**Background**

An operator of automated machining and assembly cells needs a small pneumatic two-jaw angular gripper for its robots. It picks up short round bars and sets them down in fixtures. It also meets bars head-on, along its own axis, so the open jaws must leave that way free. The operator runs and repairs the cells itself and needs about 600 grippers a year.

**Goals**

- Carry 0.8 kg. The rated bar is 40 mm in diameter; bars of 38 to 42 mm must centre without a change of parts.
- Swing each jaw through 90 degrees, and let the fitter reduce that by at least 15 degrees.
- Grip with at least 50 N at each finger at 6 bar, on every bar size.
- Keep hold of the rated bar, level and with the fingers pointing down, if the air fails.
- Open or close in 0.1 s.
- Need grease no more than once in a million cycles. Worn parts must be replaceable with hand tools.

**Constraints**

- Height at most 110 mm with the jaws closed, depth 65 mm, width 170 mm with the jaws open; mass at most 0.7 kg.
- Adapter plate: four M4 screws on 46 x 28 mm, with 6 mm centring sleeves at two opposite screws.
- Some stations hold the gripper by a narrow side, with two M4 screws and two 4 mm dowels, each pair 23 mm apart, the dowels 5.3 mm above the screws.
- Filtered air at 6 bar, 4 to 8 bar possible. Straight M5 fittings, up to 10 mm across flats, must fit on a narrow side or on the front.
- Both end positions must be detectable with the operator's 24 V switches: round magnetic ones of 6.25 mm, or inductive ones on brackets with two M3 screws 5.2 mm apart.
- Dry indoor cells with light dust, no coolant.

**Design reasoning**

Heights are measured from the mounting face.

**What the bar asks of the jaws**

1. **Air failure sets the hardest demand.** A level 0.8 kg bar puts 3.9 N on each finger. In a 120 degree notch, with no friction, the finger must press inward with 3.9 / tan 30° = 6.8 N. The weight also turns the jaw outward about its pivot: (6.8 × 39.5 + 3.9 × 24.5) / 39.5 = 9.2 N of grip in all.

2. **Notched fingers centre the bar.** Flat fingers touch on two lines and hold by friction alone. Two 120 degree notches touch on four, and a 42 mm bar still lies on the flanks, 10.5 mm either side of the notch's middle.

**From piston to grip**

3. **A toggle, not a rack.** One piston with a rack and two pinions keeps a constant ratio. Over the same 12.4 mm stroke the pinion radius is 7.9 mm. A 25 mm piston and its spring then give (264 + 36) / 2 × 7.9 / 39.5 = 30 N at 6 bar, and the spring alone 3.6 N. Both fall short. I use a crosshead and two links that push the jaws' heels outward. On the rated bar the links lie 12 degrees from level, and the same forces give 150 × 22.2 / 39.5 = 84 N.

4. **Bore 25, rod 8.** The 42 mm bar is the worst case, since the links stand steeper: 67 N before friction. A 20 mm bore would give 44 N there.

5. **A spring holds the grip, not a dead-centre lock.** A lock past dead centre suits only one diameter. The spring sits over the piston and presses with 36 N on the rated bar, which makes 10.1 N at each finger against the 9.2 N needed. Open, it presses with 61 N; 4 bar under the piston gives 196 N, so the jaws still open. The 1.5 mm wire then sees 914 MPa in shear, so it must be shot peened; its fatigue life, at 533 to 914 MPa each stroke, is still to be worked out. It is 11.9 mm long there, against 9.75 mm solid.

6. **The crosshead and rod are one piece of 42CrMo4, nitrided.** At 8 bar near the end of travel each link pushes with 193 / sin 5° = 2,200 N, 4.8 mm above the middle of the 5 mm saddle, and lifts with 193 N, 9.5 mm outside the rod. Beside the rod that gives (2,190 × 4.8 + 193 × 9.5) / 46.7 + 2,190 / 56 = 303 MPa at every such grip. A thicker saddle has no room between cover and bridge, so the corners are rounded and the skin nitrided.

7. **Ribs on the housing guide the crosshead.** If one finger meets a fixed bar first, the crosshead is pushed sideways with 385 / tan 12.34° = 1,760 N on the rated bar, and with about 2,560 N on one of 38 mm. The rod's bush shouldn't carry that. Slots 16 mm wide run on ribs of 15.91 mm.

**A housing that tools can reach**

8. **Block, two cheeks and a bridge.** A one-piece housing would need a 32 mm cover seat bored through an 18 mm gap, and bush seats cut from inside that gap. Separate cheeks solve both, and they come off for repairs. Block and cheeks are 6061-T6; in steel their roughly 0.25 kg would become 0.7 kg.

9. **The cylinder closes from above.** Its 2 mm floor is part of the block, so the mounting face has no joint to seal. A cover with rod seal and bronze bush lies under a circlip.

10. **The bridge is steel.** It carries the M8x1 stop screw. I estimate a blow of 1,250 N at 8 bar: 625 × 15 / 23.6 = 397 MPa through the threaded hole. 6061 would yield. The sum leaves out the thread's notch and the repetition, so the steel's fatigue life isn't shown either: it must be worked out from a measured blow, and the bridge thickened or a bumper added if it falls short.

**Folding the fingers past the air fittings**

11. **Pivots at 24.5 mm from the centre, 44 mm high.** Open, the finger's foot passes the block's side by 1.5 mm. Its back stops at height 23, which clears a 10 mm hexagon on the upper port by 1.2 mm.

12. **Hardened 5 mm shafts run in lined bushes.** Each shaft is pressed into its jaw and turns with it, so its front end can carry a switch flag.

**Air and switches**

13. **Each port exists twice**, on the right side and on the front; the spare pair is plugged. A drilled riser leads closing air over the piston. There is no cable on the gripper.

14. **A ring magnet rides under the piston**, its middle at height 5.2 gripping and 17.6 open. Two round grooves in the front take the magnetic switches. M3 threads take brackets for inductive ones.

**Making 600 a year**

Nothing here repays casting tools, so all is cut from bar, sheet or wire.

- Block, cheeks: milled, hard anodised. Bore and cover seat share one set-up, as do each cheek's rib, bush seats and dowel holes.
- Bridge, jaws (42CrMo4) and fingers (C45): milled, nickel plated; finger notches induction hardened.
- Links (tool steel O1): milled, hardened, ground.
- Crosshead: milled and turned, nitrided, rod ground.
- Pivot shafts (stainless 420): turned, hardened, ground.
- Piston, cover, magnet carrier (6061-T6), flag hubs, locknut (free-cutting steel): turned.
- Flags (C45): laser cut, bent, spring tempered.
- Spring: coiled, ends ground, shot peened.
- Bought: seals, guide strip, bushes, shims, magnet, circlip, pins, plugs, stop screw, washers, screws and, still to be added to the parts list, the check valve for the closing line.

**Assembly**

1. Press the dowels into the block.
2. Pin the links to crosshead and jaws; press in the shafts.
3. Slide the cover, with its seals, bush and circlip, up the rod. Add spring and piston, and tighten the piston's screw while holding the crosshead.
4. Lower this drive into the bore and seat the circlip.
5. Press the bushes into the cheeks. Add shims and cheeks, then bridge, stop screw, washer and locknut.
6. Fit plugs, hubs, flags and fingers.

Before any repair, set down or support any bar in the jaws, as it may fall once the air is out. Then shut off the supply and vent the closing air by hand, or it can throw out the cover. For new seals, take off flags, hubs, bridge and cheeks, then release the circlip. The drive lifts out whole.

**Check against the brief**

- 0.8 kg, bars of 38 to 42 mm: met at rest at 6 bar; a 42 mm bar needs 9.7 N at each finger and gets 67 N before friction, and the bar clears the stop screw by at least 1.5 mm.
- Swing: met, 90 degrees, adjustable to 70. At 90 degrees jaws and fingers lie below the stop screw's top, so the way along the axis is free.
- Grip of 50 N: to be tested. It is 67 N at worst before friction, so pins, slideway and seals may take up to 25%.
- Air failure: not shown. On the rated bar at rest the sum leaves 9% in hand, with no friction counted, and a spring's force can scatter by about as much. Each spring must therefore be checked for at least 33 N at 24.3 mm, and the hold is to be tested. A 42 mm bar is held so only up to 0.68 kg. An upright bar would rely on friction and may slip. A falling bar can injure someone, so each gripper is to come with a piloted check valve for the closing line, which isn't in the model yet. It belongs in the hose close to the gripper, is released by the opening air, and traps the closing air when the supply fails. It has a hand vent for repairs and may slow the opening stroke; how long it holds is to be tested before the gripper is released.
- 0.1 s: to be tested. The stop has no bumper, so the exhaust throttles mustn't allow a faster stroke.
- Size: met; 96 high, 56.5 deep over the flags, 153 wide open.
- Mass: met on estimates of 0.54 to 0.61 kg; to be weighed.
- Adapter plate: met for screws and sleeves. A 10 mm hexagon on the lower port reaches 1.3 mm below the base, so the plate must end at the body's side or be relieved there.
- Side mounting: met only with a bracket forked round the open finger, or a smaller opening; whether the stations allow either must be asked of the operator.
- Fittings on side or front: met, if two 10 mm hexagons aren't left corner to corner.
- 4 to 8 bar: it opens and grips at both, with about 47 N on a 42 mm bar at 4 bar, before friction; the crosshead's fatigue life at 8 bar is to be worked out with the notch effect of its 0.5 mm corners, which the 303 MPa leaves out, and to be tested.
- Switches: both kinds can be fitted; that they switch reliably at both ends is to be tested. Magnetic ones slide in from the base, before mounting. For inductive ones, one flag is turned on its hub to show the open end.
- Grease interval: to be tested; I expect 1.5 million cycles.
- Repair with hand tools: met for O-rings, guide strip, fingers and flags. Missed for links, pins, shafts and bushes, and for the rod seal, which lies behind a pressed bush: these need a small press. I therefore also supply the drive and the cheeks as spare units with these parts already pressed in, which the operator stocks and exchanges with hand tools; each such repair then costs more than the worn part alone. Until the operator agrees to that, this need stays open.

The linkage is open and has no wiper. Its wear in light dust is to be tested before release; if that is too fast, the cover needs a wiper and the linkage a shroud. Chips would shorten its life.

design.py (build123d, millimetres) builds the pieces and their assembly, and ends with product, the parts list, where each made piece names the folder of its shop programs. Its other words: bodies: what moves as one, the first standing still; joins: how the copies of a body hold; joints: a tree, each at 0 in the pose drawn; flexible: thin and springy; stops: copies that meet at the end of a range; loops: pins that close a linkage; springs: their two ends; order: each copy with the way it comes from, and how far; show: about six seconds of the product at work; stands: false if it is held, hung or bolted down; mounted: what a wall, door or bench holds; yearly: how many are made in a year; spec: the ratings, loads, sizes and flows of such a product; drives: what moves each axis; tools: tool points with their payload. Part 1 of 2:

FILE: design.py
"""Pneumatic toggle-lever gripper: one double-acting piston swings two jaws through 90 degrees each; a spring keeps the grip without air."""

from math import acos, atan2, cos, degrees, hypot, pi, radians, sin, sqrt, tan

from build123d import *


# Shop standards
EDGE, THREAD_LEAD = 0.3, 0.2  # edge break and lead-in chamfers
DRILL_POINT = 118
PITCH = {2.5: 0.45, 3: 0.5, 4: 0.7, 5: 0.8}
TAP_DRILL = {2.5: 2.05, 3: 2.5, 4: 3.3, 5: 4.2}
CLEARANCE_DRILL = {2.5: 2.7, 3: 3.2, 4: 4.3, 5: 5.5}
TAP_RUN_OUT = 2.5  # pitches of drilled hole under a thread
REAM_STOCK, REAM_RUN_OUT = 0.4, 0.6  # a blind reamed hole is drilled so much smaller and deeper

# Cylinder block
BODY_W, BODY_D, SEAM_Z = 60, 42, 31.5
GAP = 18  # between the cheeks
SEAM_EDGE = 0.25  # chamfer along the stepped seam
LUG_X, LUG_TOP = 17, 37.2  # the two lugs that carry the cheeks
CRADLE_R = 8.2  # hollow in each lug under the jaw's heel
BORE, FLOOR = 25, 2
BORE_LEAD, SEAL_LEAD_ANGLE = 1.3, 30  # lead-in for the piston's O-ring, deeper than the notch
SEAT_D, SEAT_Z, SEAT_LEAD_D = 32, 23.8, 32.9  # seat of the cover; its lead-in is wider than the cover's O-ring
CLIP_BORE, CLIP_GROOVE_D, CLIP_GROOVE_W = 33, 34.7, 1.3  # for a circlip DIN 472 33 x 1.2; the O-ring passes without touching
PORT, PORT_DEPTH = 5, 7.5  # M5 pneumatic ports, ISO 16030, for fittings up to 10 across flats
PORT_Z = (4.5, 16)
FRONT_PORT_X = 13.5
SIDE_FEED_D, FEED_D, FEED_X = 2.2, 2, 14.5  # air drillings and where they meet
SIDE_FEED_Z, SIDE_FEED_END = (PORT_Z[0] - 0.9, PORT_Z[1]), (BORE / 2 - 1, FEED_X)  # the lower one enters under the guide ring
NOTCH_W, NOTCH_DEPTH, NOTCH_X = 3, 0.8, 14.2  # leads the riser in over the piston
SLOT_X, SLOT_TOP, SLOT_MOUTH = 4, 17.5, 5.2
SLOT_D, SLOT_AXIS, SLOT_MOUTH_DEPTH = 6.3, 4, 3.5  # round groove for short 6.25 mm magnetic switches with a side lead
SLOT_REACH = 22.5  # the groove runs on behind the front face, past the magnet's open position
BRACKET_THREAD, BRACKET_DEPTH, BRACKET_X, BRACKET_Z = 3, 4.5, 25.5, (24, 29.2)
SIDE_HOLE_Y, SIDE_THREAD_Z, SIDE_DOWEL_Z = 11.5, 19.7, 25  # for a bracket that is forked round the open finger
MOUNT_THREAD, MOUNT_DEPTH = 4, 8
SIDE_DOWEL_D, SIDE_DOWEL_DEPTH = 4, 6  # H7, for dowels ISO 8734
BASE_HOLE_X, BASE_HOLE_Y = 23, 14
SLEEVE_D, SLEEVE_DEPTH = 6, 2  # H7, for 6 h7 centring sleeves

# Cheeks and bridge
CHEEK_T = (BODY_D - GAP) / 2
CHEEK_TOP, CHEEK_CORNER, PAD_TOP = 51, 1.3, 52
CHEEK_THREAD, CHEEK_SCREW_L, CHEEK_SCREW_X, CHEEK_SCREW_Z = 3, 16, 19.5, 35
CHEEK_CBORE_D, CHEEK_CBORE_DEPTH = 6, 3.1
DOWEL_X, DOWEL_Z, DOWEL_SLIP_D, DOWEL_RECESS = 27.2, 33.7, 3.03, 1.5
RIB_W, RIB_H = 15.91, 3  # slideway of the crosshead on each cheek, under the bridge
HUB_RELIEF_H, HUB_RELIEF_DEPTH, HUB_RELIEF_R = 1.2, 2, 7  # clears the cover's hub
BRIDGE_W, BRIDGE_T = 15, 4.5
BRIDGE_THREAD, BRIDGE_SCREW_L, BRIDGE_THREAD_DEPTH = 5, 10, 10.5
BRIDGE_SCREW_Y = (GAP + CHEEK_T) / 2
BRIDGE_CBORE_D, BRIDGE_CBORE_DEPTH = 10, 3.3
STOP_D, STOP_PITCH, STOP_L = 8, 1, 10  # set for 90 degrees, it turns in to 70; smaller openings take a longer screw
NUT_AF, NUT_T, NUT_CHAMFER = 15, 2.5, 30
LOCK_WASHER_ID, LOCK_WASHER_OD, LOCK_WASHER_T, LOCK_WASHER_TEETH = 8.4, 15, 0.8, 24

# Toggle
PIVOT_X, PIVOT_Z = 24.5, 44
SWING = 90
CRANK, CRANK_ANGLE = 5.5, 18  # the link pin, from straight under the pivot outward
LINK_T, FORK_W = 10, 10.1
LINK_L, LINK_EYE_R, LINK_WAIST, LINK_FILLET = 13, 2.5, 3.4, 3
PIN_D, PIN_L, PIN_SEAT_D, LINK_BORE = 3, 16, 2.98, 3.03  # the pins are pressed into their seats and run in the links
EAR_X, EAR_R = 13.5, 2.7
CROSSHEAD_W, CROSSHEAD_T, CROSSHEAD_DROP = 17.6, 5, 2.3  # the saddle, which meets the stop screw, lies so far under the pins
GUIDE_W, GUIDE_DEPTH, SADDLE_R = 16, 3.2, 0.5  # the crosshead straddles the cheeks' ribs, up to the height of its pins
CHIN_ANGLE, CHIN_R, FORK_ROOT_X = 30, 3, 10.5

# Jaws and their bearings
JAW_W, JAW_INNER_X = 17.5, 15.3
JAW_TOP = 61.3
HEEL_R, JAW_WAIST = 8, 3  # the heel is round, to swing over the cheek screw
FORK_R, FORK_CENTRE = 16, (-5, -15.5)  # floor of the fork, from the pivot
GROOVE_W, GROOVE_DEPTH, RELIEF_D, RELIEF_INSET = 11.5, 3.8, 3.2, 1
SHAFT_D, JOURNAL_D, SHAFT_SEAT_D = 5, 4.97, 5.02  # runs in the bushes and is pressed into the jaw
COLLAR_D, COLLAR_T, COLLAR_SEAT_D = 6, 1, 6.5
FLAG_STAND_OFF, SHAFT_RECESS = 3.5, 0.5
CENTRE_DEPTH = 0.8  # centre hole in the rear end
SHAFT_HOLE_D = 5.3
BUSH_OD, BUSH_L, BUSH_SEAT = 7, 5, 5.4  # a bush that is 0.25 long, as ISO 3547 allows, still lies under the face
BUSH_OVERSIZE = 0.03  # bushes are sold so much larger than their H7 seats
SHIM_OD, SHIM_T = 10, 0.2

# Fingers, from the lower edge of the seat
SEAT_X = BODY_W / 2 - GROOVE_DEPTH
FOOT_Z = 51
FINGER_T, FINGER_BACK = 12, 19.3
FOOT_T, FOOT_H, FOOT_RELIEF = 11.4, 11.2, 0.5
KNEE_H, KNEE_R, BACK_ANGLE, TOP_ANGLE, CROWN_R, TIP_R = 33, 6, 30, 10, 4, 0.5
BAR_D = 40
VEE_ANGLE, VEE_R = 120, 2.2
VEE_H, VEE_LIP = 32.5, 11.3
VEE_X = BAR_D / 2 / sin(radians(VEE_ANGLE / 2)) - SEAT_X
NOSE_TOP, NOSE_BOTTOM, NOSE_R, THROAT_R = 18.8, 14, 0.8, 2.2
BAND_T, BAND_W, BAND_BOTTOM, BAND_R, BAND_END_R = 18, 4.8, 20.3, 6, 1.5
BAND_ROOT_R = 0.5  # against cracks in the quench
FINGER_THREAD, FINGER_SCREW_L, FINGER_SCREW_H = 2.5, 25, (2.8, 8.3)
FINGER_CBORE_D, FINGER_CBORE_DEPTH = 4.8, 2.8

# Switch flags, from the pivot
FLAG_T, FLAG_W, FLAG_TIP_W, FLAG_CORNER_R = 1.2, 8.5, 5, 0.8
FLAG_BEND_R = 1.8  # the least that C45 bears
FLAG_TOP, FLAG_SHOULDER, FLAG_DROP, FLAG_REACH = 3, 0.5, 7.5, 11
FLAG_THREAD, FLAG_SCREW_L, FLAG_THREAD_DEPTH = 3, 6, 4.5
WASHER_OD, WASHER_T = 6, 0.5
HUB_D, HUB_L, HUB_FLOOR = 8, 3, 1  # cap on the shaft's end, clamped with the flag

# Piston, spring, rod and cover
PISTON_D, PISTON_T, PISTON_LAND = 24.6, 7, 0.8  # only its guide ring and its O-ring touch the bore
PISTON_SKIRT_D, PISTON_GROOVE_D = 23.6, 22.4  # the skirt lets the air under the piston
STRIP_GROOVE_D, STRIP_GROOVE_W = 21.9, 2.5  # for a guide strip 2.5 x 1.55
STRIP_PLAY, STRIP_GAP = 0.06, 1.5
CORD, O_GROOVE_W = 1.5, 2  # of the piston's and the cover's O-rings
PISTON_RING_ID, COVER_RING_ID, ROD_RING_CORD = 22, 29, 1
ROD_SEAT, ROD_RING_GROOVE_D, ROD_RING_GROOVE_W = 3.1, 9.6, 1.3  # sealed at its side, the rod bears with its whole end
MAGNET_OD, MAGNET_ID, MAGNET_T, MAGNET_PLAY = 20, 14, 2, 0.2
CARRIER_D, CARRIER_FLANGE, CARRIER_PILOT = 20.1, 0.7, 0.3
PISTON_SCREW_L, CSK_D, CSK_RECESS = 10, 9, 0.2
SPRING_OD, SPRING_WIRE, SPRING_COILS, SPRING_FREE = 19.2, 1.5, 4.5, 41.6  # closing spring with ground ends: 36 N on the rated bar, 61 N open
POCKET_ID, POCKET_OD, PISTON_POCKET, COVER_POCKET = 14.8, 19.8, 3.6, 7.8  # the spring's seats
ROD_D, ROD_RUN_D, ROD_L, ROD_LEAD = 8, 7.97, 26.4, 0.5  # the rod is one piece with the crosshead
ROD_NECK_D, ROD_NECK_L, ROD_NECK_RAMP, ROD_ROOT_R = 7.2, 1.2, 0.7, 0.8  # run-out for the grinding wheel; its root clears the rod's bush
ROD_THREAD, ROD_THREAD_DEPTH = 4, 8
COVER_D, COVER_RIM, COVER_LAND, COVER_GROOVE_D = 31.94, 3.8, 0.8, 29.7
COVER_HUB_D, COVER_ROOT_R, COVER_LIP, COVER_LIP_D = 21.4, 0.4, 1.1, 8.4
ROD_SEAL_OD, ROD_SEAL_H, ROD_SEAL_GROOVE, ROD_SEAL_LEAD_D = 11, 2, 2.5, 11.5  # the lead-in is wider than the lips
ROD_BUSH_OD, ROD_BUSH_L = 12, 5
CLIP_T, CLIP_LUG, CLIP_B, CLIP_HOLE, CLIP_GAP = 1.2, 5.4, 3.3, 2.5, 6.6
PLUG_L, PLUG_RECESS = 6, 0.2
PRESSURE, PRESSURE_MAX = 0.6, 0.8  # N/mm2


def crank_pin(swing):
    """(x, z) of the link pin in the right jaw, opened by so many degrees."""
    lean = radians(CRANK_ANGLE - swing)
    return PIVOT_X + CRANK * sin(lean), PIVOT_Z - CRANK * cos(lean)


def crosshead_z(swing):
    """Height of the crosshead's pins with the jaws opened by so many degrees."""
    x, z = crank_pin(swing)
    return z + sqrt(LINK_L**2 - (x - EAR_X) ** 2)


def link_angle(swing):
    """Degrees by which the links rise toward the crosshead with the jaws opened by so many degrees."""
    x, z = crank_pin(swing)
    return degrees(atan2(crosshead_z(swing) - z, x - EAR_X))


def swing_at(z):
    """Degrees that the jaws stand open with the crosshead's pins at that height."""
    reach = hypot(EAR_X - PIVOT_X, PIVOT_Z - z)
    lean = atan2(EAR_X - PIVOT_X, PIVOT_Z - z) + acos((CRANK**2 + reach**2 - LINK_L**2) / (2 * CRANK * reach))
    return CRANK_ANGLE - degrees(lean)


def leverage(swing):
    """N mm on a jaw for each N with which the crosshead pulls on its link."""
    lean = radians(CRANK_ANGLE - swing)
    return CRANK * (cos(lean) / tan(radians(link_angle(swing))) - sin(lean))


# Places that follow from the sizes
CRANK_X, CRANK_Z = crank_pin(0)
EAR_Z = crosshead_z(0)
STROKE = crosshead_z(SWING) - EAR_Z
LINK_ANGLE = link_angle(0)
CARRIER_H = CARRIER_FLANGE + MAGNET_T + MAGNET_PLAY
CARRIER_HUB_D = MAGNET_ID - MAGNET_PLAY
MAGNET_SEAT_D, MAGNET_SEAT = MAGNET_OD + MAGNET_PLAY, CARRIER_PILOT + MAGNET_T + MAGNET_PLAY
PISTON_GROOVE_H = 2 * PISTON_LAND + STRIP_GROOVE_W
CROSSHEAD_BOTTOM = -CROSSHEAD_DROP - CROSSHEAD_T
ROD_Z = EAR_Z + CROSSHEAD_BOTTOM - ROD_L
PISTON_Z = ROD_Z + ROD_SEAT - PISTON_T
CARRIER_Z = PISTON_Z + MAGNET_SEAT - CARRIER_H
OVERTRAVEL = CARRIER_Z - FLOOR  # past the rated bar, for undersize bars, play and wear
SHUT = swing_at(EAR_Z - OVERTRAVEL)
SPRING_Z = PISTON_Z + PISTON_T - PISTON_POCKET
SPRING_L = SEAT_Z + COVER_POCKET - SPRING_Z
COVER_H = COVER_LIP + ROD_SEAL_GROOVE + ROD_BUSH_L
CLIP_Z = SEAT_Z + COVER_RIM
BRIDGE_TOP = PAD_TOP + BRIDGE_T
STOP_Z = EAR_Z - CROSSHEAD_DROP + STROKE
FLAG_Y = BODY_D / 2 + FLAG_STAND_OFF
SHAFT_Y = FLAG_Y - HUB_FLOOR
SHAFT_L = SHAFT_Y + BODY_D / 2 - SHAFT_RECESS
SLOT_END = SLOT_TOP - SLOT_MOUTH / 2
SIDES = (1, -1)

# Hole patterns, each on its face
BASE_HOLES = [(s * BASE_HOLE_X, t * BASE_HOLE_Y) for s in SIDES for t in SIDES]
SLEEVE_HOLES = [(s * BASE_HOLE_X, s * BASE_HOLE_Y) for s in SIDES]
BRACKET_HOLES = [(s * BRACKET_X, z) for s in SIDES for z in BRACKET_Z]
SIDE_THREADS = [(s * SIDE_HOLE_Y, SIDE_THREAD_Z) for s in SIDES]
SIDE_DOWELS = [(s * SIDE_HOLE_Y, SIDE_DOWEL_Z) for s in SIDES]
CHEEK_SCREWS = [(s * CHEEK_SCREW_X, CHEEK_SCREW_Z) for s in SIDES]
CHEEK_DOWELS = [(s * DOWEL_X, DOWEL_Z) for s in SIDES]
PIVOTS = [(s * PIVOT_X, PIVOT_Z) for s in SIDES]

UP = (Align.CENTER, Align.CENTER, Align.MIN)
DOWN = (Align.CENTER, Align.CENTER, Align.MAX)


def front(y):
    return Plane.XZ.offset(y)


def rear(y):
    return Plane((0, y, 0), x_dir=(-1, 0, 0), z_dir=(0, 1, 0))


def right(x):
    return Plane.YZ.offset(x)


def left(x):
    return Plane((-x, 0, 0), x_dir=(0, -1, 0), z_dir=(-1, 0, 0))


def under(z):
    return Plane((0, 0, z), x_dir=(1, 0, 0), z_dir=(0, 0, -1))


def point_length(d):
    """Length of a twist drill's point."""
    return d / 2 / tan(radians(DRILL_POINT / 2))


def drilled_depth(thread, depth):
    """Depth of the tap drill under a blind thread."""
    return depth + TAP_RUN_OUT * PITCH[thread]


def outline(corners):
    """A face through corners (x, y) or (x, y, radius)."""
    with BuildSketch() as flat:
        with BuildLine():
            Polyline(*[corner[:2] for corner in corners], close=True)
        make_face()
        for x, y, *radius in corners:
            if radius:
                fillet(flat.vertices().sort_by_distance((x, y, 0))[0], radius[0])
    return flat.sketch


def hole(*steps, lead=EDGE, pointed=False):
    """A hole along -z, as steps (diameter, depth), with a chamfer at its mouth."""
    mouth = steps[0][0] / 2
    corners = [(0, 0), (mouth + lead, 0)] if lead else [(0, 0)]
    top = lead
    for d, depth in steps:
        corners += [(d / 2, -top), (d / 2, -depth)]
        top = depth
    corners.append((0, -top - pointed * point_length(steps[-1][0])))
    with BuildPart() as tool:
        with BuildSketch(Plane.XZ):
            add(outline(corners))
        revolve(axis=Axis.Z)
    return tool.part


def tapped(thread, depth, lead=EDGE, pointed=True):
    """A blind thread with its tap drill."""
    return hole((thread, depth), (TAP_DRILL[thread], drilled_depth(thread, depth)), lead=lead, pointed=pointed)


def reamed(d, depth, pointed=False):
    """A blind reamed hole with its pilot."""
    return hole((d, depth), (d - REAM_STOCK, depth + REAM_RUN_OUT), pointed=pointed)


def lead_length(mouth_d, d):
    """Length of a seal's lead-in from its mouth down to the bore."""
    return (mouth_d - d) / 2 / tan(radians(SEAL_LEAD_ANGLE))


def block_plan():
    with BuildSketch() as plan:
        Rectangle(BODY_W, BODY_D)
        chamfer(plan.vertices(), EDGE)
    return plan.sketch


def make_cylinder_block():
    """Origin: middle of the base."""
    with BuildPart() as block:
        with BuildSketch():
            add(block_plan())
        extrude(amount=SEAM_Z)
        chamfer(block.edges().group_by(Axis.Z)[0], EDGE)
        # lugs, hollowed under the jaws
        with Locations(*[(s * (LUG_X + BODY_W / 2) / 2, 0, SEAM_Z) for s in SIDES]):
            Box(BODY_W / 2 - LUG_X, GAP, LUG_TOP - SEAM_Z, align=UP)
        with BuildSketch(Plane.XZ):
            with Locations(*PIVOTS):
                Circle(CRADLE_R)
        extrude(amount=GAP, both=True, mode=Mode.SUBTRACT)
        # the stepped seam on both narrow sides
        seam = block.edges().filter_by(lambda edge: abs(edge.center().X) > BODY_W / 2 - EDGE / 4 and edge.center().Z > SEAM_Z - EDGE)
        chamfer(seam.filter_by(lambda edge: not edge.is_interior), SEAM_EDGE)
        # cylinder bore, seat of the cover and circlip groove
        flare = BORE_LEAD * tan(radians(SEAL_LEAD_ANGLE))
        bore, seat, mouth, groove = BORE / 2, SEAT_D / 2, CLIP_BORE / 2, CLIP_GROOVE_D / 2
        with BuildSketch(Plane.XZ):
            add(outline([(0, FLOOR), (bore, FLOOR), (bore, SEAT_Z - BORE_LEAD), (bore + flare, SEAT_Z), (seat, SEAT_Z),
                         (seat, CLIP_Z - lead_length(SEAT_LEAD_D, SEAT_D)), (SEAT_LEAD_D / 2, CLIP_Z), (groove, CLIP_Z),
                         (groove, CLIP_Z + CLIP_GROOVE_W), (mouth, CLIP_Z + CLIP_GROOVE_W), (mouth, SEAM_Z - EDGE), (mouth + EDGE, SEAM_Z), (0, SEAM_Z)]))
        revolve(axis=Axis.Z, mode=Mode.SUBTRACT)
        # side ports: the lower one runs into the bore, the upper one to the riser
        with Locations(right(BODY_W / 2)), Locations(*[(0, z) for z in PORT_Z]):
            add(tapped(PORT, PORT_DEPTH, pointed=False), mode=Mode.SUBTRACT)
        for z, end_x in zip(SIDE_FEED_Z, SIDE_FEED_END):
            with Locations(right(BODY_W / 2)), Locations((0, z)):
                add(hole((SIDE_FEED_D, BODY_W / 2 - end_x), lead=0, pointed=True), mode=Mode.SUBTRACT)
        # front ports, drilled through to the side ports
        with Locations(front(BODY_D / 2)):
            with Locations(*[(FRONT_PORT_X, z) for z in PORT_Z]):
                add(tapped(PORT, PORT_DEPTH, pointed=False), mode=Mode.SUBTRACT)
            with Locations(*[(FEED_X, z) for z in PORT_Z]):
                add(hole((FEED_D, BODY_D / 2), lead=0, pointed=True), mode=Mode.SUBTRACT)
        # riser and notch
        with Locations((FEED_X, 0, SEAT_Z)):
            add(hole((FEED_D, SEAT_Z - PORT_Z[1]), lead=0, pointed=True), mode=Mode.SUBTRACT)
        with BuildSketch(Plane.XY.offset(SEAT_Z)):
            SlotCenterPoint((bore, 0), (NOTCH_X, 0), NOTCH_W)
        extrude(amount=-NOTCH_DEPTH, mode=Mode.SUBTRACT)
        # sensor slots
        with Locations(under(0)), Locations(*[(s * SLOT_X, BODY_D / 2 - SLOT_AXIS) for s in SIDES]):
            add(hole((SLOT_D, SLOT_REACH), lead=0), mode=Mode.SUBTRACT)
        with BuildSketch(front(BODY_D / 2)):
            with Locations(*[(s * SLOT_X, 0) for s in SIDES]):
                SlotOverall(2 * SLOT_TOP, SLOT_MOUTH, rotation=90)
        extrude(amount=-SLOT_MOUTH_DEPTH, mode=Mode.SUBTRACT)
        # threads for the switch brackets
        with Locations(front(BODY_D / 2)), Locations(*BRACKET_HOLES):
            add(tapped(BRACKET_THREAD, BRACKET_DEPTH), mode=Mode.SUBTRACT)
        # mounting holes in both narrow sides and in the base
        with Locations(right(BODY_W / 2), left(BODY_W / 2)):
            with Locations(*SIDE_THREADS):
                add(tapped(MOUNT_THREAD, MOUNT_DEPTH), mode=Mode.SUBTRACT)
            with Locations(*SIDE_DOWELS):
                add(reamed(SIDE_DOWEL_D, SIDE_DOWEL_DEPTH, pointed=True), mode=Mode.SUBTRACT)
        with Locations(under(0)):
            with Locations(*BASE_HOLES):
                add(tapped(MOUNT_THREAD, MOUNT_DEPTH), mode=Mode.SUBTRACT)
            with Locations(*SLEEVE_HOLES):
                add(reamed(SLEEVE_D, SLEEVE_DEPTH), mode=Mode.SUBTRACT)
        # screws and dowels of the cheeks, through both lugs
        with Locations(front(GAP / 2), rear(GAP / 2)):
            with Locations(*CHEEK_SCREWS):
                add(hole((CHEEK_THREAD, GAP / 2), lead=THREAD_LEAD), mode=Mode.SUBTRACT)
            with Locations(*CHEEK_DOWELS):
                add(hole((PIN_SEAT_D, GAP / 2)), mode=Mode.SUBTRACT)
    return block.part


def cheek_outline():
    """The cheek before its top is cut down on both sides of the pad."""
    half, top = BODY_W / 2, PAD_TOP - SEAM_Z
    corner = CHEEK_CORNER + PAD_TOP - CHEEK_TOP
    side = [(half - EDGE, 0), (half, EDGE), (half, top - corner), (half - corner, top)]
    return outline(side + [(-x, z) for x, z in reversed(side)])


def make_cheek():
    """Origin: middle of the inner face's lower edge; the outer face looks to -y."""
    with BuildPart() as cheek:
        with BuildSketch(Plane.XZ):
            add(cheek_outline())
        extrude(amount=CHEEK_T)
        chamfer(cheek.edges().group_by(Axis.Y)[0].filter_by(lambda edge: edge.center().Z < PAD_TOP - SEAM_Z), EDGE)
        chamfer(cheek.edges().group_by(Axis.Y)[-1].filter_by(Axis.Z), SEAM_EDGE)
        # rib that guides the crosshead, and the relief over the cover's hub
        with BuildSketch():
            with Locations((0, RIB_H / 2)):
                Rectangle(RIB_W, RIB_H)
        extrude(amount=PAD_TOP - SEAM_Z)
        chamfer(cheek.edges().group_by(Axis.Y)[-1].filter_by(Axis.Z), EDGE)
        with BuildSketch(front(HUB_RELIEF_DEPTH)):
            with Locations((0, HUB_RELIEF_H - HUB_RELIEF_R)):
                SlotCenterToCenter(GUIDE_W, 2 * HUB_RELIEF_R)
        extrude(amount=-HUB_RELIEF_DEPTH - RIB_H, mode=Mode.SUBTRACT)
        with Locations(*[(s * (BODY_W + BRIDGE_W) / 2, 0, CHEEK_TOP - SEAM_Z) for s in SIDES]):
            Box(BODY_W, BODY_D, PAD_TOP - CHEEK_TOP, align=UP, mode=Mode.SUBTRACT)
        with Locations((0, 0, -SEAM_Z)):
            with Locations(rear(0)):
                with Locations(*PIVOTS):
                    add(reamed(BUSH_OD, BUSH_SEAT), mode=Mode.SUBTRACT)
                    Hole(SHAFT_HOLE_D / 2)
                with Locations(*CHEEK_DOWELS):
                    add(hole((DOWEL_SLIP_D, CHEEK_T)), mode=Mode.SUBTRACT)
            with Locations(front(CHEEK_T)), Locations(*CHEEK_SCREWS):
                add(hole((CHEEK_CBORE_D, CHEEK_CBORE_DEPTH), (CLEARANCE_DRILL[CHEEK_THREAD], CHEEK_T), lead=0), mode=Mode.SUBTRACT)
        with Locations((0, -CHEEK_T / 2, PAD_TOP - SEAM_Z)):
            add(tapped(BRIDGE_THREAD, BRIDGE_THREAD_DEPTH), mode=Mode.SUBTRACT)
    return cheek.part


def bridge_plan():
    with BuildSketch() as plan:
        Rectangle(BRIDGE_W, BODY_D)
        chamfer(plan.vertices(), EDGE)
    return plan.sketch


def make_bridge():
    """Origin: middle of the underside."""
    with BuildPart() as bridge:
        with BuildSketch():
            add(bridge_plan())
        extrude(amount=BRIDGE_T)
        chamfer(bridge.edges().group_by(Axis.Z)[-1], EDGE)
        with Locations(Plane.XY.offset(BRIDGE_T), under(0)):
            add(hole((STOP_D, BRIDGE_T / 2), lead=THREAD_LEAD), mode=Mode.SUBTRACT)
        with Locations(*[(0, s * BRIDGE_SCREW_Y, BRIDGE_T) for s in SIDES]):
            add(hole((BRIDGE_CBORE_D, BRIDGE_CBORE_DEPTH), (CLEARANCE_DRILL[BRIDGE_THREAD], BRIDGE_T), lead=0), mode=Mode.SUBTRACT)
    return bridge.part


def jaw_outline():
    outer, inner, top = BODY_W / 2 - PIVOT_X, JAW_INNER_X - PIVOT_X, JAW_TOP - PIVOT_Z
    touch = atan2(JAW_WAIST, inner) + acos(HEEL_R / hypot(inner, JAW_WAIST))
    heel_in, heel_out = (HEEL_R * cos(touch), HEEL_R * sin(touch)), (outer, -sqrt(HEEL_R**2 - outer**2))
    with BuildSketch() as flat:
        with BuildLine():
            Polyline(heel_out, (outer, top), (inner, top), (inner, JAW_WAIST), heel_in)
            ThreePointArc(heel_in, (0, -HEEL_R), heel_out)
        make_face()
        chamfer(flat.vertices().group_by(Axis.Y)[-1], EDGE)
    return flat.sketch


def make_jaw():
    """Origin: on the pivot; +x is outward."""
    groove_end = FOOT_Z - PIVOT_Z
    with BuildPart() as jaw:
        with BuildSketch(Plane.XZ):
            add(jaw_outline())
        extrude(amount=JAW_W / 2, both=True)
        # fork for the link
        with BuildSketch(Plane.XZ):
            with Locations(FORK_CENTRE):
                Circle(FORK_R)
        extrude(amount=FORK_W / 2, both=True, mode=Mode.SUBTRACT)
        # seats of the shaft and the link pin, alike on both sides
        with Locations(front(JAW_W / 2), rear(JAW_W / 2)):
            add(hole((COLLAR_SEAT_D, COLLAR_T), (SHAFT_D, JAW_W / 2), lead=0), mode=Mode.SUBTRACT)
        with Locations((CRANK_X - PIVOT_X, 0, CRANK_Z - PIVOT_Z)), Locations(front(JAW_W / 2), rear(JAW_W / 2)):
            add(hole((PIN_SEAT_D, JAW_W / 2)), mode=Mode.SUBTRACT)
        # a finger groove with corner reliefs in the outer and in the inner face
        with BuildSketch(right(BODY_W / 2 - PIVOT_X), left(PIVOT_X - JAW_INNER_X)):
            with Locations((0, groove_end)):
                Rectangle(GROOVE_W, JAW_TOP - FOOT_Z, align=(Align.CENTER, Align.MIN))
            with Locations(*[(s * (GROOVE_W / 2 - RELIEF_INSET), groove_end + RELIEF_INSET) for s in SIDES]):
                Circle(RELIEF_D / 2)
        extrude(amount=-GROOVE_DEPTH, mode=Mode.SUBTRACT)
        with Locations(right(SEAT_X - PIVOT_X)), Locations(*[(0, groove_end + h) for h in FINGER_SCREW_H]):
            add(hole((FINGER_THREAD, SEAT_X - JAW_INNER_X), lead=THREAD_LEAD), mode=Mode.SUBTRACT)
    return jaw.part


def vee_x(height):
    """Where the notch's flank lies at that height of the finger."""
    return VEE_X - abs(height - VEE_H) / tan(radians(VEE_ANGLE / 2))


def top_meets(x, height, slope):
    """Where a line that falls outward at that slope through (x, height) meets the finger's top."""
    tip_x, tip_h, rise = vee_x(VEE_H + VEE_LIP), VEE_H + VEE_LIP, tan(radians(TOP_ANGLE))
    run = (height + slope * (x - tip_x) - tip_h) / (slope + rise)
    return tip_x + run, tip_h + rise * run


def finger_outline():
    tip, nose = (vee_x(VEE_H + VEE_LIP), VEE_H + VEE_LIP), vee_x(NOSE_TOP)
    crown = top_meets(FINGER_BACK, KNEE_H, tan(radians(BACK_ANGLE)))
    return outline([(0, 0), (FINGER_BACK, 0), (FINGER_BACK, KNEE_H, KNEE_R), (*crown, CROWN_R), (*tip, TIP_R), (VEE_X, VEE_H, VEE_R),
                    (nose, NOSE_TOP, NOSE_R), (nose, NOSE_BOTTOM, NOSE_R), (0, NOSE_BOTTOM, THROAT_R)])


def band_outline():
    """The wide gripping band along the notch."""
    tip, shift = (vee_x(VEE_H + VEE_LIP), VEE_H + VEE_LIP), BAND_W / sin(radians(VEE_ANGLE / 2))
    top = top_meets(VEE_X + shift, VEE_H, tan(radians(VEE_ANGLE / 2)))
    return outline([(vee_x(BAND_BOTTOM), BAND_BOTTOM), (vee_x(BAND_BOTTOM) + shift, BAND_BOTTOM, BAND_END_R),
                    (VEE_X + shift, VEE_H, BAND_R), (*top, BAND_END_R), tip, (VEE_X, VEE_H, VEE_R)])


def make_finger():
    """Origin: middle of the seat's lower edge; +x is outward."""
    with BuildPart() as finger:
        # a plate with the raised band on both sides, then cut to the outline
        Box(3 * FINGER_BACK, FINGER_T, 2 * VEE_H, align=UP)
        with BuildSketch(Plane.XZ):
            add(band_outline())
        extrude(amount=BAND_T / 2, both=True)
        fillet(finger.edges().filter_by(lambda edge: edge.is_interior and abs(abs(edge.center().Y) - FINGER_T / 2) < 1e-6), BAND_ROOT_R)
        with BuildSketch(Plane.XZ):
            add(finger_outline())
        extrude(amount=BAND_T, both=True, mode=Mode.INTERSECT)
        # the foot is thinned to fit the jaw's groove, up to a vee-shaped relief
        with BuildSketch(Plane.YZ):
            with Locations(*[(s * FINGER_T / 2, FOOT_H) for s in SIDES]):
                RegularPolygon(FOOT_RELIEF, 4)
        extrude(amount=FINGER_BACK, both=True, mode=Mode.SUBTRACT)
        with Locations(*[(FINGER_BACK / 2, s * (FOOT_T + FINGER_T) / 2, 0) for s in SIDES]):
            Box(2 * FINGER_BACK, FINGER_T, FOOT_H, align=UP, mode=Mode.SUBTRACT)
        with Locations(right(FINGER_BACK)), Locations(*[(0, h) for h in FINGER_SCREW_H]):
            add(hole((FINGER_CBORE_D, FINGER_CBORE_DEPTH), (CLEARANCE_DRILL[FINGER_THREAD], FINGER_BACK), lead=0), mode=Mode.SUBTRACT)
    return finger.part


def link_outline():
    with BuildSketch() as flat:
        Rectangle(LINK_L, LINK_WAIST)
        with GridLocations(LINK_L, 0, 2, 1):
            Circle(LINK_EYE_R)
        fillet(flat.vertices().filter_by(lambda v: abs(abs(v.Y) - LINK_WAIST / 2) < 1e-6), LINK_FILLET)
    return flat.sketch


def make_link():
    """Origin: midway between the eyes, whose axes run along y."""
    with BuildPart() as link:
        with BuildSketch(Plane.XZ):
            add(link_outline())
        extrude(amount=LINK_T / 2, both=True)
        with Locations(front(LINK_T / 2), rear(LINK_T / 2)), GridLocations(LINK_L, 0, 2, 1):
            add(hole((LINK_BORE, LINK_T / 2)), mode=Mode.SUBTRACT)
    return link.part


def crosshead_outline():
    """The head before its saddle is cut."""
    lean = radians(CHIN_ANGLE)
    ear = (EAR_X + EAR_R * cos(lean), -EAR_R * sin(lean))
    chin = (ear[0] - (ear[1] - CROSSHEAD_BOTTOM) * tan(lean), CROSSHEAD_BOTTOM)
    with BuildSketch() as flat:
        with BuildLine():
            Line((0, EAR_R), (EAR_X, EAR_R))
            ThreePointArc((EAR_X, EAR_R), (EAR_X + EAR_R, 0), ear)
            Polyline(ear, chin, (0, CROSSHEAD_BOTTOM), (0, EAR_R))
        make_face()
        fillet(flat.vertices().sort_by_distance((*chin, 0))[0], CHIN_R)
        mirror(about=Plane.YZ)
    return flat.sketch


def make_crosshead():
    """Crosshead and piston rod in one. Origin: midway between the link pins."""
    rod, neck, root, end = ROD_RUN_D / 2, ROD_NECK_D / 2, CROSSHEAD_BOTTOM, CROSSHEAD_BOTTOM - ROD_L
    with BuildPart() as crosshead:
        with BuildSketch(Plane.XZ):
            add(crosshead_outline())
        extrude(amount=CROSSHEAD_W / 2, both=True)
        # saddle under the bridge, and a guide slot in each side, all with round corners
        with BuildSketch(Plane.XZ):
            with Locations((0, -CROSSHEAD_DROP)):
                RectangleRounded(GUIDE_W, 2 * CROSSHEAD_T, SADDLE_R, align=(Align.CENTER, Align.MIN))
        extrude(amount=CROSSHEAD_W, both=True, mode=Mode.SUBTRACT)
        with BuildSketch():
            with GridLocations(0, CROSSHEAD_W, 1, 2):
                RectangleRounded(GUIDE_W, 2 * GUIDE_DEPTH, SADDLE_R)
        extrude(amount=2 * CROSSHEAD_T, both=True, mode=Mode.SUBTRACT)
        # forks and pin holes
        with Locations(*[(s * (FORK_ROOT_X + EAR_X / 2), 0, 0) for s in SIDES]):
            Box(EAR_X, FORK_W, 4 * CROSSHEAD_T, mode=Mode.SUBTRACT)
        with Locations(front(CROSSHEAD_W / 2), rear(CROSSHEAD_W / 2)), GridLocations(2 * EAR_X, 0, 2, 1):
            add(hole((PIN_SEAT_D, CROSSHEAD_W / 2)), mode=Mode.SUBTRACT)
        # rod, with the thread for the piston's screw
        with BuildSketch(Plane.XZ):
            add(outline([(0, end), (rod - EDGE, end), (rod, end + ROD_LEAD), (rod, root - ROD_NECK_L - ROD_NECK_RAMP), (neck, root - ROD_NECK_L),
                         (neck, root, ROD_ROOT_R), (rod + 1, root), (rod + 1, root + 1), (0, root + 1)]))
        revolve(axis=Axis.Z)
        with Locations(under(end)):
            add(tapped(ROD_THREAD, ROD_THREAD_DEPTH, lead=THREAD_LEAD), mode=Mode.SUBTRACT)
    return crosshead.part


def make_pivot_shaft():
    """Origin: on the end that carries the flag; the shaft runs to -z."""
    collar = SHAFT_Y - JAW_W / 2
    journal, seat = JOURNAL_D / 2, SHAFT_SEAT_D / 2
    with BuildPart() as shaft:
        with BuildSketch(Plane.XZ):
            add(outline([(0, 0), (journal - EDGE, 0), (journal, -EDGE), (journal, -collar), (COLLAR_D / 2, -collar),
                         (COLLAR_D / 2, -collar - COLLAR_T), (seat, -collar - COLLAR_T), (seat, -collar - JAW_W + COLLAR_T),
                         (journal, -collar - JAW_W), (journal, EDGE - SHAFT_L), (journal - EDGE, -SHAFT_L),
                         (CENTRE_DEPTH, -SHAFT_L), (0, CENTRE_DEPTH - SHAFT_L)]))
        revolve(axis=Axis.Z)
        add(tapped(FLAG_THREAD, FLAG_THREAD_DEPTH, lead=THREAD_LEAD), mode=Mode.SUBTRACT)
    return shaft.part


def make_flag_hub():
    """Origin: middle of the face that carries the flag; the bore opens to -z."""
    with BuildPart() as hub:
        Cylinder(HUB_D / 2, HUB_L, align=DOWN)
        chamfer(hub.edges().filter_by(GeomType.CIRCLE), EDGE)
        with Locations(under(-HUB_L)):
            add(hole((SHAFT_D, HUB_L - HUB_FLOOR), (CLEARANCE_DRILL[FLAG_THREAD], HUB_L)), mode=Mode.SUBTRACT)
    return hub.part


def flag_outline(end):
    """The flag seen flat, with its tip carried on to so far under the pivot."""
    bend = FLAG_DROP - FLAG_T - FLAG_BEND_R
    side = [(FLAG_TIP_W / 2, -end, FLAG_CORNER_R), (FLAG_TIP_W / 2, -bend), (FLAG_W / 2, -FLAG_SHOULDER), (FLAG_W / 2, FLAG_TOP, FLAG_CORNER_R)]
    return outline(side + [(-x, *rest) for x, *rest in reversed(side)])


def make_switch_flag():
    """Origin: on the pivot, in the face that bears on the hub; the tip points to -y."""
    outside = FLAG_BEND_R + FLAG_T
    with BuildPart() as flag:
        with BuildSketch(Plane.XZ):
            add(flag_outline(FLAG_REACH))
            Circle(CLEARANCE_DRILL[FLAG_THREAD] / 2, mode=Mode.SUBTRACT)
        extrude(amount=FLAG_T)
        split(bisect_by=Plane.XY.offset(outside - FLAG_DROP))
        with BuildSketch(Plane.YZ):
            with Locations((-outside, outside - FLAG_DROP)):
                Circle(outside)
                Circle(FLAG_BEND_R, mode=Mode.SUBTRACT)
                Rectangle(outside, outside, align=(Align.MIN, Align.MAX), mode=Mode.INTERSECT)
            with Locations((-outside, -FLAG_DROP)):
                Rectangle(FLAG_REACH - outside, FLAG_T, align=(Align.MAX, Align.MIN))
        extrude(amount=FLAG_TIP_W / 2, both=True)
        fillet(flag.edges().filter_by(Axis.Z).group_by(Axis.Y)[0], FLAG_CORNER_R)
    return flag.part


def make_piston():
    """Origin: middle of the underside."""
    rim, skirt, strip, groove = PISTON_D / 2, PISTON_SKIRT_D / 2, STRIP_GROOVE_D / 2, PISTON_GROOVE_D / 2
    strip_top, groove_top = PISTON_LAND + STRIP_GROOVE_W, PISTON_GROOVE_H + O_GROOVE_W
    land = (ROD_SEAT - ROD_RING_GROOVE_W) / 2
    with BuildPart() as piston:
        with BuildSketch(Plane.XZ):
            add(outline([(0, 0), (skirt - EDGE, 0), (skirt, EDGE), (skirt, PISTON_LAND), (strip, PISTON_LAND), (strip, strip_top), (rim, strip_top),
                         (rim, PISTON_GROOVE_H), (groove, PISTON_GROOVE_H), (groove, groove_top), (rim, groove_top),
                         (rim, PISTON_T - EDGE), (rim - EDGE, PISTON_T), (0, PISTON_T)]))
        revolve(axis=Axis.Z)
        # the rod's seat with its O-ring groove, and the spring's seat
        with Locations((0, 0, PISTON_T)):
            add(hole((ROD_D, land), (ROD_RING_GROOVE_D, ROD_SEAT - land), (ROD_D, ROD_SEAT), (CLEARANCE_DRILL[ROD_THREAD], PISTON_T)), mode=Mode.SUBTRACT)
        with Locations((0, 0, PISTON_T - PISTON_POCKET)):
            add(ring(POCKET_ID, POCKET_OD, PISTON_POCKET), mode=Mode.SUBTRACT)
        # recess for the magnet and its carrier
        with Locations(under(0)):
            add(hole((MAGNET_SEAT_D, MAGNET_SEAT), lead=THREAD_LEAD), mode=Mode.SUBTRACT)
    return piston.part


def make_magnet_carrier():
    """Origin: middle of the face that lands on the cylinder's floor."""
    rim, hub, bore = CARRIER_D / 2, CARRIER_HUB_D / 2, CLEARANCE_DRILL[ROD_THREAD]
    with BuildPart() as carrier:
        with BuildSketch(Plane.XZ):
            add(outline([(0, 0), (rim - EDGE, 0), (rim, EDGE), (rim, CARRIER_FLANGE), (hub, CARRIER_FLANGE),
                         (hub, CARRIER_H - EDGE), (hub - EDGE, CARRIER_H), (0, CARRIER_H)]))
        revolve(axis=Axis.Z)
        with Locations(under(0)):
            add(hole((bore, CARRIER_H), lead=(CSK_D - bore) / 2 + CSK_RECESS), mode=Mode.SUBTRACT)
    return carrier.part


def make_closing_spring():
    """Origin: middle of the lower end; its room as fitted."""
    return ring(SPRING_OD - 2 * SPRING_WIRE, SPRING_OD, SPRING_L)


def make_cylinder_cover():
    """Origin: middle of the underside."""
    rim, hub, groove, groove_top = COVER_D / 2, COVER_HUB_D / 2, COVER_GROOVE_D / 2, COVER_LAND + O_GROOVE_W
    with BuildPart() as cover:
        with BuildSketch(Plane.XZ):
            add(outline([(0, 0), (rim - EDGE, 0), (rim, EDGE), (rim, COVER_LAND), (groove, COVER_LAND), (groove, groove_top), (rim, groove_top),
                         (rim, COVER_RIM), (hub, COVER_RIM, COVER_ROOT_R), (hub, COVER_H - EDGE), (hub - EDGE, COVER_H), (0, COVER_H)]))
        revolve(axis=Axis.Z)
        # seats of the bush and the rod seal, each with its lead-in
        with Locations((0, 0, COVER_H)):
            add(hole((ROD_BUSH_OD, ROD_BUSH_L), (COVER_LIP_D, COVER_H)), mode=Mode.SUBTRACT)
        with BuildSketch(Plane.XZ):
            top = COVER_H - ROD_BUSH_L
            add(outline([(0, COVER_LIP), (ROD_SEAL_OD / 2, COVER_LIP), (ROD_SEAL_OD / 2, top - lead_length(ROD_SEAL_LEAD_D, ROD_SEAL_OD)),
                         (ROD_SEAL_LEAD_D / 2, top), (0, top)]))
        revolve(axis=Axis.Z, mode=Mode.SUBTRACT)
        # the spring's seat
        add(ring(POCKET_ID, POCKET_OD, COVER_POCKET), mode=Mode.SUBTRACT)
    return cover.part


def make_locknut():
    """Origin: middle of the underside."""
    flat, corner = NUT_AF / 2, NUT_AF / sqrt(3)
    drop = (corner - flat) * tan(radians(NUT_CHAMFER))
    with BuildPart() as nut:
        with BuildSketch():
            RegularPolygon(flat, 6, major_radius=False)
        extrude(amount=NUT_T)
        with BuildSketch(Plane.XZ):
            add(outline([(STOP_D / 2, 0), (corner, 0), (corner, NUT_T - drop), (flat, NUT_T), (STOP_D / 2, NUT_T)]))
        revolve(axis=Axis.Z, mode=Mode.INTERSECT)
    return nut.part


# Bought parts


def cap_screw(d, length, head_d, head_h, key):
    """Origin: under the head; the shank points to -z."""
    with BuildPart() as screw:
        Cylinder(head_d / 2, head_h, align=UP)
        Cylinder(d / 2, length, align=DOWN)
        rims = screw.edges().filter_by(GeomType.CIRCLE).sort_by(Axis.Z)
        chamfer([rims[0], rims[-1]], d / 10)
        with BuildSketch(Plane.XY.offset(head_h)):
            RegularPolygon(key / 2, 6, major_radius=False)
        extrude(amount=-0.55 * head_h, mode=Mode.SUBTRACT)
    return screw.part


def countersunk_screw(d, length, head_d, key):
    """Origin: middle of the head's top."""
    head, shank, tip = head_d / 2, d / 2, d / 10
    with BuildPart() as screw:
        with BuildSketch(Plane.XZ):
            add(outline([(0, 0), (head, 0), (shank, shank - head), (shank, tip - length), (shank - tip, -length), (0, -length)]))
        revolve(axis=Axis.Z)
        with BuildSketch():
            RegularPolygon(key / 2, 6, major_radius=False)
        extrude(amount=-0.45 * d, mode=Mode.SUBTRACT)
    return screw.part


def set_screw(d, length, point_d, key):
    """Origin: middle of the top face."""
    with BuildPart() as screw:
        Cylinder(d / 2, length, align=DOWN)
        chamfer(screw.edges().filter_by(GeomType.CIRCLE).sort_by(Axis.Z)[-1], d / 16)
        chamfer(screw.edges().filter_by(GeomType.CIRCLE).sort_by(Axis.Z)[0], (d - point_d) / 2)
        with BuildSketch():
            RegularPolygon(key / 2, 6, major_radius=False)
        extrude(amount=-0.4 * length, mode=Mode.SUBTRACT)
    return screw.part


def ring(inside, outside, height, edge=0):
    with BuildPart() as part:
        with BuildSketch():
            Circle(outside / 2)
            Circle(inside / 2, mode=Mode.SUBTRACT)
        extrude(amount=height)
        if edge:
            chamfer(part.edges().filter_by(GeomType.CIRCLE), edge)
    return part.part


def o_ring(inside, cord):
    with BuildPart() as part:
        Torus((inside + cord) / 2, cord / 2)
    return part.part


def make_cheek_screw():
    return cap_screw(CHEEK_THREAD, CHEEK_SCREW_L, head_d=5.5, head_h=3, key=2.5)


def make_flag_screw():
    return cap_screw(FLAG_THREAD, FLAG_SCREW_L, head_d=5.5, head_h=3, key=2.5)


def make_finger_screw():
    return cap_screw(FINGER_THREAD, FINGER_SCREW_L, head_d=4.5, head_h=2.5, key=2)


def make_bridge_screw():
    return cap_screw(BRIDGE_THREAD, BRIDGE_SCREW_L, head_d=8.5, head_h=3.5, key=3)


def make_piston_screw():
    return countersunk_screw(ROD_THREAD, PISTON_SCREW_L, head_d=CSK_D, key=2.5)


def make_stop_screw():
    return set_screw(STOP_D, STOP_L, point_d=5.5, key=4)


def make_port_plug():
    return set_screw(PORT, PLUG_L, point_d=3.5, key=2.5)


def make_lock_washer():
    with BuildPart() as washer:
        add(ring(LOCK_WASHER_ID, LOCK_WASHER_OD, LOCK_WASHER_T))
        with BuildSketch():
            with PolarLocations(LOCK_WASHER_OD / 2, LOCK_WASHER_TEETH):
                Rectangle(3, 0.4)
        extrude(amount=LOCK_WASHER_T, mode=Mode.SUBTRACT)
    return washer.part


def make_flag_washer():
    return ring(CLEARANCE_DRILL[FLAG_THREAD], WASHER_OD, WASHER_T)


def make_shim():
    return ring(SHAFT_D + 0.06, SHIM_OD, SHIM_T)


def make_pivot_bush():
    return ring(SHAFT_D, BUSH_OD + BUSH_OVERSIZE, BUSH_L, edge=0.2)


def make_rod_bush():
    return ring(ROD_D, ROD_BUSH_OD + BUSH_OVERSIZE, ROD_BUSH_L, edge=0.2)


def make_magnet():
    return ring(MAGNET_ID, MAGNET_OD, MAGNET_T, edge=0.3)


def make_guide_ring():
    """A strip bent round the piston, with a gap between its ends."""
    with BuildPart() as strip:
        add(ring(STRIP_GROOVE_D, BORE - STRIP_PLAY, STRIP_GROOVE_W - STRIP_PLAY))
        Box(STRIP_GAP, BORE, BORE, align=(Align.CENTER, Align.MIN, Align.CENTER), mode=Mode.SUBTRACT)
    return strip.part


def make_piston_seal():
    return o_ring(PISTON_RING_ID, CORD)


def make_cover_seal():
    return o_ring(COVER_RING_ID, CORD)


def make_rod_end_seal():
    return o_ring(ROD_D, ROD_RING_CORD)


def make_rod_seal():
    """Heel on z = 0; the lips open to +z and stand out beyond rod and groove by their preload."""
    r, w, h = ROD_D / 2, (ROD_SEAL_OD - ROD_D) / 2, ROD_SEAL_H
    half = [(0.43, 0), (0.45, 0.4), (0.6, 0.82), (0.4, 1), (0.2, 1)]
    section = half + [(0, 0.55)] + [(-across, up) for across, up in reversed(half)]
    with BuildPart() as seal:
        with BuildSketch(Plane.XZ):
            add(outline([(r + (0.5 + across) * w, up * h) for across, up in section]))
        revolve(axis=Axis.Z)
    return seal.part


def pin():
    with BuildPart() as part:
        Cylinder(PIN_D / 2, PIN_L, align=UP)
        chamfer(part.edges().filter_by(GeomType.CIRCLE), EDGE)
    return part.part


def make_link_pin():
    return pin()


def make_dowel():
    return pin()

def make_circlip():
    outer = CLIP_GROOVE_D / 2
    reach, across = outer - CLIP_LUG + CLIP_HOLE, CLIP_GAP / 2 + CLIP_HOLE
    along = sqrt(reach**2 - across**2)
    with BuildPart() as clip:
        with BuildSketch() as flat:
            Circle(outer + CLIP_B)
            with Locations((0, -0.2 * CLIP_B)):
                Circle(outer - 0.8 * CLIP_B, mode=Mode.SUBTRACT)
            with Locations(Rot(0, 0, degrees(atan2(across, along)))), Locations((-CLIP_GAP / 4, -outer)):
                Rectangle(2 * CLIP_HOLE + CLIP_GAP / 2, 2 * CLIP_LUG)
            mirror(about=Plane.YZ)
            Circle(outer, mode=Mode.INTERSECT)
            Rectangle(CLIP_GAP, 2 * outer, align=(Align.CENTER, Align.MAX), mode=Mode.SUBTRACT)
            fillet(flat.vertices(), 0.2 * CLIP_B)
            with Locations(*[(s * across, -along) for s in SIDES]):
                Circle(CLIP_HOLE / 2, mode=Mode.SUBTRACT)
        extrude(amount=CLIP_T)
    return clip.part


if __name__ == "__main__":
    TO_FRONT, TO_RIGHT, FLIPPED = Rot(90, 0, 0), Rot(0, 90, 0), Rot(180, 0, 0)  # where a piece's +z then points
    HALVES = (Rot(0, 0, 0), Rot(0, 0, 180))  # right and left, or front and rear
    cheek, jaw, finger, link, shaft, flag = make_cheek(), make_jaw(), make_finger(), make_link(), make_pivot_shaft(), make_switch_flag()
    bush, shim, link_pin, dowel, plug = make_pivot_bush(), make_shim(), make_link_pin(), make_dowel(), make_port_plug()
    cheek_screw, bridge_screw, finger_screw = make_cheek_screw(), make_bridge_screw(), make_finger_screw()
    flag_hub, flag_screw, flag_washer = make_flag_hub(), make_flag_screw(), make_flag_washer()
    assembly = Compound(children=[
        Location((0, 0, 0)) * make_cylinder_block(),  # Cylinder block-1
        *[Pos(FRONT_PORT_X, PLUG_RECESS - BODY_D / 2, z) * TO_FRONT * plug for z in PORT_Z],  # Port plug
        Location((0, 0, SEAT_Z)) * make_cylinder_cover(),  # Cylinder cover-1
        Location((0, 0, SEAT_Z + COVER_LAND + O_GROOVE_W / 2)) * make_cover_seal(),  # Cover seal-1
        Pos(0, 0, SEAT_Z + COVER_H - ROD_BUSH_L) * FLIPPED * make_rod_seal(),  # Rod seal-1
        Location((0, 0, SEAT_Z + COVER_H - ROD_BUSH_L)) * make_rod_bush(),  # Rod bush-1
        Location((0, 0, CLIP_Z)) * make_circlip(),  # Circlip-1
        Location((0, 0, PISTON_Z)) * make_piston(),  # Piston-1
        Location((0, 0, PISTON_Z + PISTON_GROOVE_H + O_GROOVE_W / 2)) * make_piston_seal(),  # Piston seal-1
        Location((0, 0, PISTON_Z + PISTON_LAND + STRIP_PLAY / 2)) * make_guide_ring(),  # Guide ring-1
        Location((0, 0, SPRING_Z)) * make_closing_spring(),  # Closing spring-1
        Location((0, 0, CARRIER_Z)) * make_magnet_carrier(),  # Magnet carrier-1
        Location((0, 0, CARRIER_Z + CARRIER_FLANGE)) * make_magnet(),  # Magnet-1
        Pos(0, 0, CARRIER_Z + CSK_RECESS) * FLIPPED * make_piston_screw(),  # Piston screw-1
        Location((0, 0, ROD_Z + ROD_SEAT / 2)) * make_rod_end_seal(),  # Rod end seal-1
        Location((0, 0, EAR_Z)) * make_crosshead(),  # Crosshead-1
        *[half * Pos((EAR_X + CRANK_X) / 2, 0, (EAR_Z + CRANK_Z) / 2) * Rot(0, LINK_ANGLE, 0) * link for half in HALVES],  # Link
        *[Pos(s * x, PIN_L / 2, z) * TO_FRONT * link_pin for x, z in ((EAR_X, EAR_Z), (CRANK_X, CRANK_Z)) for s in SIDES],  # Link pin
        *[half * Pos(PIVOT_X, 0, PIVOT_Z) * jaw for half in HALVES],  # Jaw
        *[Pos(x, -SHAFT_Y, z) * TO_FRONT * shaft for x, z in PIVOTS],  # Pivot shaft
        *[half * Pos(0, -GAP / 2, SEAM_Z) * cheek for half in HALVES],  # Cheek
        *[half * Pos(x, BUSH_L - BUSH_SEAT - GAP / 2, z) * TO_FRONT * bush for half in HALVES for x, z in PIVOTS],  # Pivot bush
        *[half * Pos(x, SHIM_T - GAP / 2, z) * TO_FRONT * shim for half in HALVES for x, z in PIVOTS],  # Shim
        *[half * Pos(x, PIN_L + DOWEL_RECESS - BODY_D / 2, z) * TO_FRONT * dowel for half in HALVES for x, z in CHEEK_DOWELS],  # Dowel
        *[half * Pos(x, CHEEK_CBORE_DEPTH - BODY_D / 2, z) * TO_FRONT * cheek_screw for half in HALVES for x, z in CHEEK_SCREWS],  # Cheek screw
        Location((0, 0, PAD_TOP)) * make_bridge(),  # Bridge-1
        *[Pos(0, s * BRIDGE_SCREW_Y, BRIDGE_TOP - BRIDGE_CBORE_DEPTH) * bridge_screw for s in SIDES],  # Bridge screw
        Location((0, 0, STOP_Z + STOP_L)) * make_stop_screw(),  # Stop screw-1
        Location((0, 0, BRIDGE_TOP)) * make_lock_washer(),  # Lock washer-1
        Pos(0, 0, BRIDGE_TOP + LOCK_WASHER_T) * Rot(0, 0, 15) * make_locknut(),  # Locknut-1
        *[Pos(x, -FLAG_Y, z) * TO_FRONT * flag_hub for x, z in PIVOTS],  # Flag hub
        *[Pos(x, -FLAG_Y, z) * flag for x, z in PIVOTS],  # Switch flag
        *[Pos(x, -FLAG_Y - FLAG_T, z) * TO_FRONT * flag_washer for x, z in PIVOTS],  # Flag washer
        *[Pos(x, -FLAG_Y - FLAG_T - WASHER_T, z) * TO_FRONT * flag_screw for x, z in PIVOTS],  # Flag screw
        *[half * Pos(SEAT_X, 0, FOOT_Z) * finger for half in HALVES],  # Finger
        *[half * Pos(SEAT_X + FINGER_BACK - FINGER_CBORE_DEPTH, 0, FOOT_Z + h) * TO_RIGHT * finger_screw for half in HALVES for h in FINGER_SCREW_H],  # Finger screw
    ])


def copies(name, *numbers):
    return [f"{name}-{n}" for n in numbers]


def thread(male, d, pitch, start, end):
    return [{"male": male, "d": d, "pitch": pitch, "from": [0, 0, start], "to": [0, 0, end]}]


def jaw_body(n):
    alone = ("Jaw", "Pivot shaft", "Finger", "Flag hub", "Switch flag", "Flag washer", "Flag screw")
    return [f"{name}-{n}" for name in alone] + copies("Link pin", n + 2) + copies("Finger screw", 2 * n - 1, 2 * n)


def put(names, way, travel):
    return {"put": names, "from": way, "travel": travel}


ABOVE, BELOW, FRONT, REAR, RIGHT, LEFT = [0, 0, 1], [0, 0, -1], [0, -1, 0], [0, 1, 0], [1, 0, 0], [-1, 0, 0]
CLOSING_AREA = pi / 4 * (BORE**2 - ROD_D**2)
SPRING_RATE = 81500 * SPRING_WIRE**4 / (8 * (SPRING_OD - SPRING_WIRE) ** 3 * SPRING_COILS)
MOST_PULL = PRESSURE_MAX * CLOSING_AREA + SPRING_RATE * (SPRING_FREE - SPRING_L - OVERTRAVEL)
GRIP_POINT = [0, 0, FOOT_Z + VEE_H]
GRIP_FORCE = round(MOST_PULL / 2 * leverage(SHUT) / (GRIP_POINT[2] - PIVOT_Z))
SIDE_THRUST = round(MOST_PULL / tan(radians(LINK_ANGLE)))  # N on the slideway when one finger meets a fixed bar first
STOP_BLOW = 1250  # N on the stop screw as the jaws fly open at 8 bar
SWING_TORQUE = 550  # N mm on a jaw at least, anywhere in its swing at 6 bar
BLACK, NICKEL, ZINC = "#3a3a42 anodised aluminium", "#cfc9c8 satin nickel", "zinc steel"

product = {
    "name": "Pneumatic toggle-lever angular gripper with V-notch fingers",
    "yearly": 600,
    "pieces": {
        "Cylinder block": {"folder": "cylinder_block", "material": "aluminium 6061-T6", "finish": BLACK},
        "Cheek": {"folder": "cheek", "material": "aluminium 6061-T6", "finish": BLACK},
        "Bridge": {"folder": "bridge", "material": "alloy steel 42CrMo4", "finish": NICKEL},
        "Jaw": {"folder": "jaw", "material": "alloy steel 42CrMo4", "finish": NICKEL},
        "Finger": {"folder": "finger", "material": "steel C45", "finish": NICKEL},
        "Link": {"folder": "link", "material": "tool steel O1", "finish": "ground steel"},
        "Crosshead": {"folder": "crosshead", "material": "alloy steel 42CrMo4", "finish": "nitrided steel"},
        "Pivot shaft": {"folder": "pivot_shaft", "material": "stainless steel 420", "finish": "stainless steel"},
        "Flag hub": {"folder": "flag_hub", "material": "free-cutting steel 11SMnPb30", "finish": NICKEL},
        "Switch flag": {"folder": "switch_flag", "material": "steel C45", "finish": NICKEL},
        "Piston": {"folder": "piston", "material": "aluminium 6061-T6", "finish": "anodised aluminium"},
        "Magnet carrier": {"folder": "magnet_carrier", "material": "aluminium 6061-T6", "finish": "aluminium"},
        "Closing spring": {"folder": "closing_spring", "material": "spring steel", "finish": "blackened spring steel"},
        "Cylinder cover": {"folder": "cylinder_cover", "material": "aluminium 6061-T6", "finish": "anodised aluminium"},
        "Locknut": {"folder": "locknut", "material": "free-cutting steel 11SMnPb30", "finish": ZINC},
        # All screws but the stop screw are set in locking compound, the port plugs in thread sealant; neither is listed as a join
        "Cheek screw": {"bought": "ISO4762 M3x16", "finish": ZINC},
        "Flag screw": {"bought": "ISO4762 M3x6", "finish": ZINC},
        "Finger screw": {"bought": "ISO4762 M2.5x25", "finish": ZINC},
        "Piston screw": {"bought": "ISO10642 M4x10"},
        "Port plug": {"bought": "ISO4026 M5x6", "finish": ZINC},
        "Bridge screw": {"bought": "low head socket screw DIN 7984 M5x10", "material": "steel 8.8", "finish": ZINC, "grams": 2.7,
                         "threads": thread(True, BRIDGE_THREAD, PITCH[BRIDGE_THREAD], 0, -BRIDGE_SCREW_L)},
        "Stop screw": {"bought": "socket set screw DIN 913 M8x1, 10 long, flat point", "material": "hardened steel 45H", "finish": "nickel steel", "grams": 3,
                       "threads": thread(True, STOP_D, STOP_PITCH, 0, -STOP_L)},
        "Lock washer": {"bought": "serrated lock washer DIN 6798 A 8.4", "material": "spring steel", "finish": ZINC, "grams": 0.7},
        "Flag washer": {"bought": "small washer ISO 7092 3.2 x 6 x 0.5", "material": "steel", "finish": ZINC, "grams": 0.08},
        "Shim": {"bought": "shim ring 5 x 10 x 0.2, steel, DIN 988", "material": "steel strip, cold rolled", "finish": "steel", "grams": 0.092},
        "Pivot bush": {"bought": "wrapped composite bush 5 x 7 x 5", "material": "mild steel strip with sintered bronze and PTFE lining", "finish": "tin-plated steel", "grams": 0.71},
        "Rod bush": {"bought": "sintered bronze bush 8 x 12 x 5", "material": "sintered bronze SINT-A50, oil-soaked", "finish": "bronze", "grams": 2.1},
        "Link pin": {"bought": "hardened dowel pin 3 m6 x 16, steel, ISO 8734", "material": "hardened steel, 60 HRC", "finish": "ground steel", "grams": 0.89},
        "Dowel": {"bought": "hardened dowel pin 3 m6 x 16, steel, ISO 8734", "material": "hardened steel, 60 HRC", "finish": "ground steel", "grams": 0.89},
        "Circlip": {"bought": "bore circlip DIN 472 33 x 1.2, groove 34.7 x 1.3", "material": "spring steel", "finish": "blackened spring steel", "grams": 2.5, "flexible": True},
        "Magnet": {"bought": "ring magnet 20 x 14 x 2, magnetised along, neodymium", "material": "neodymium magnet", "finish": "nickel", "grams": 2.4},
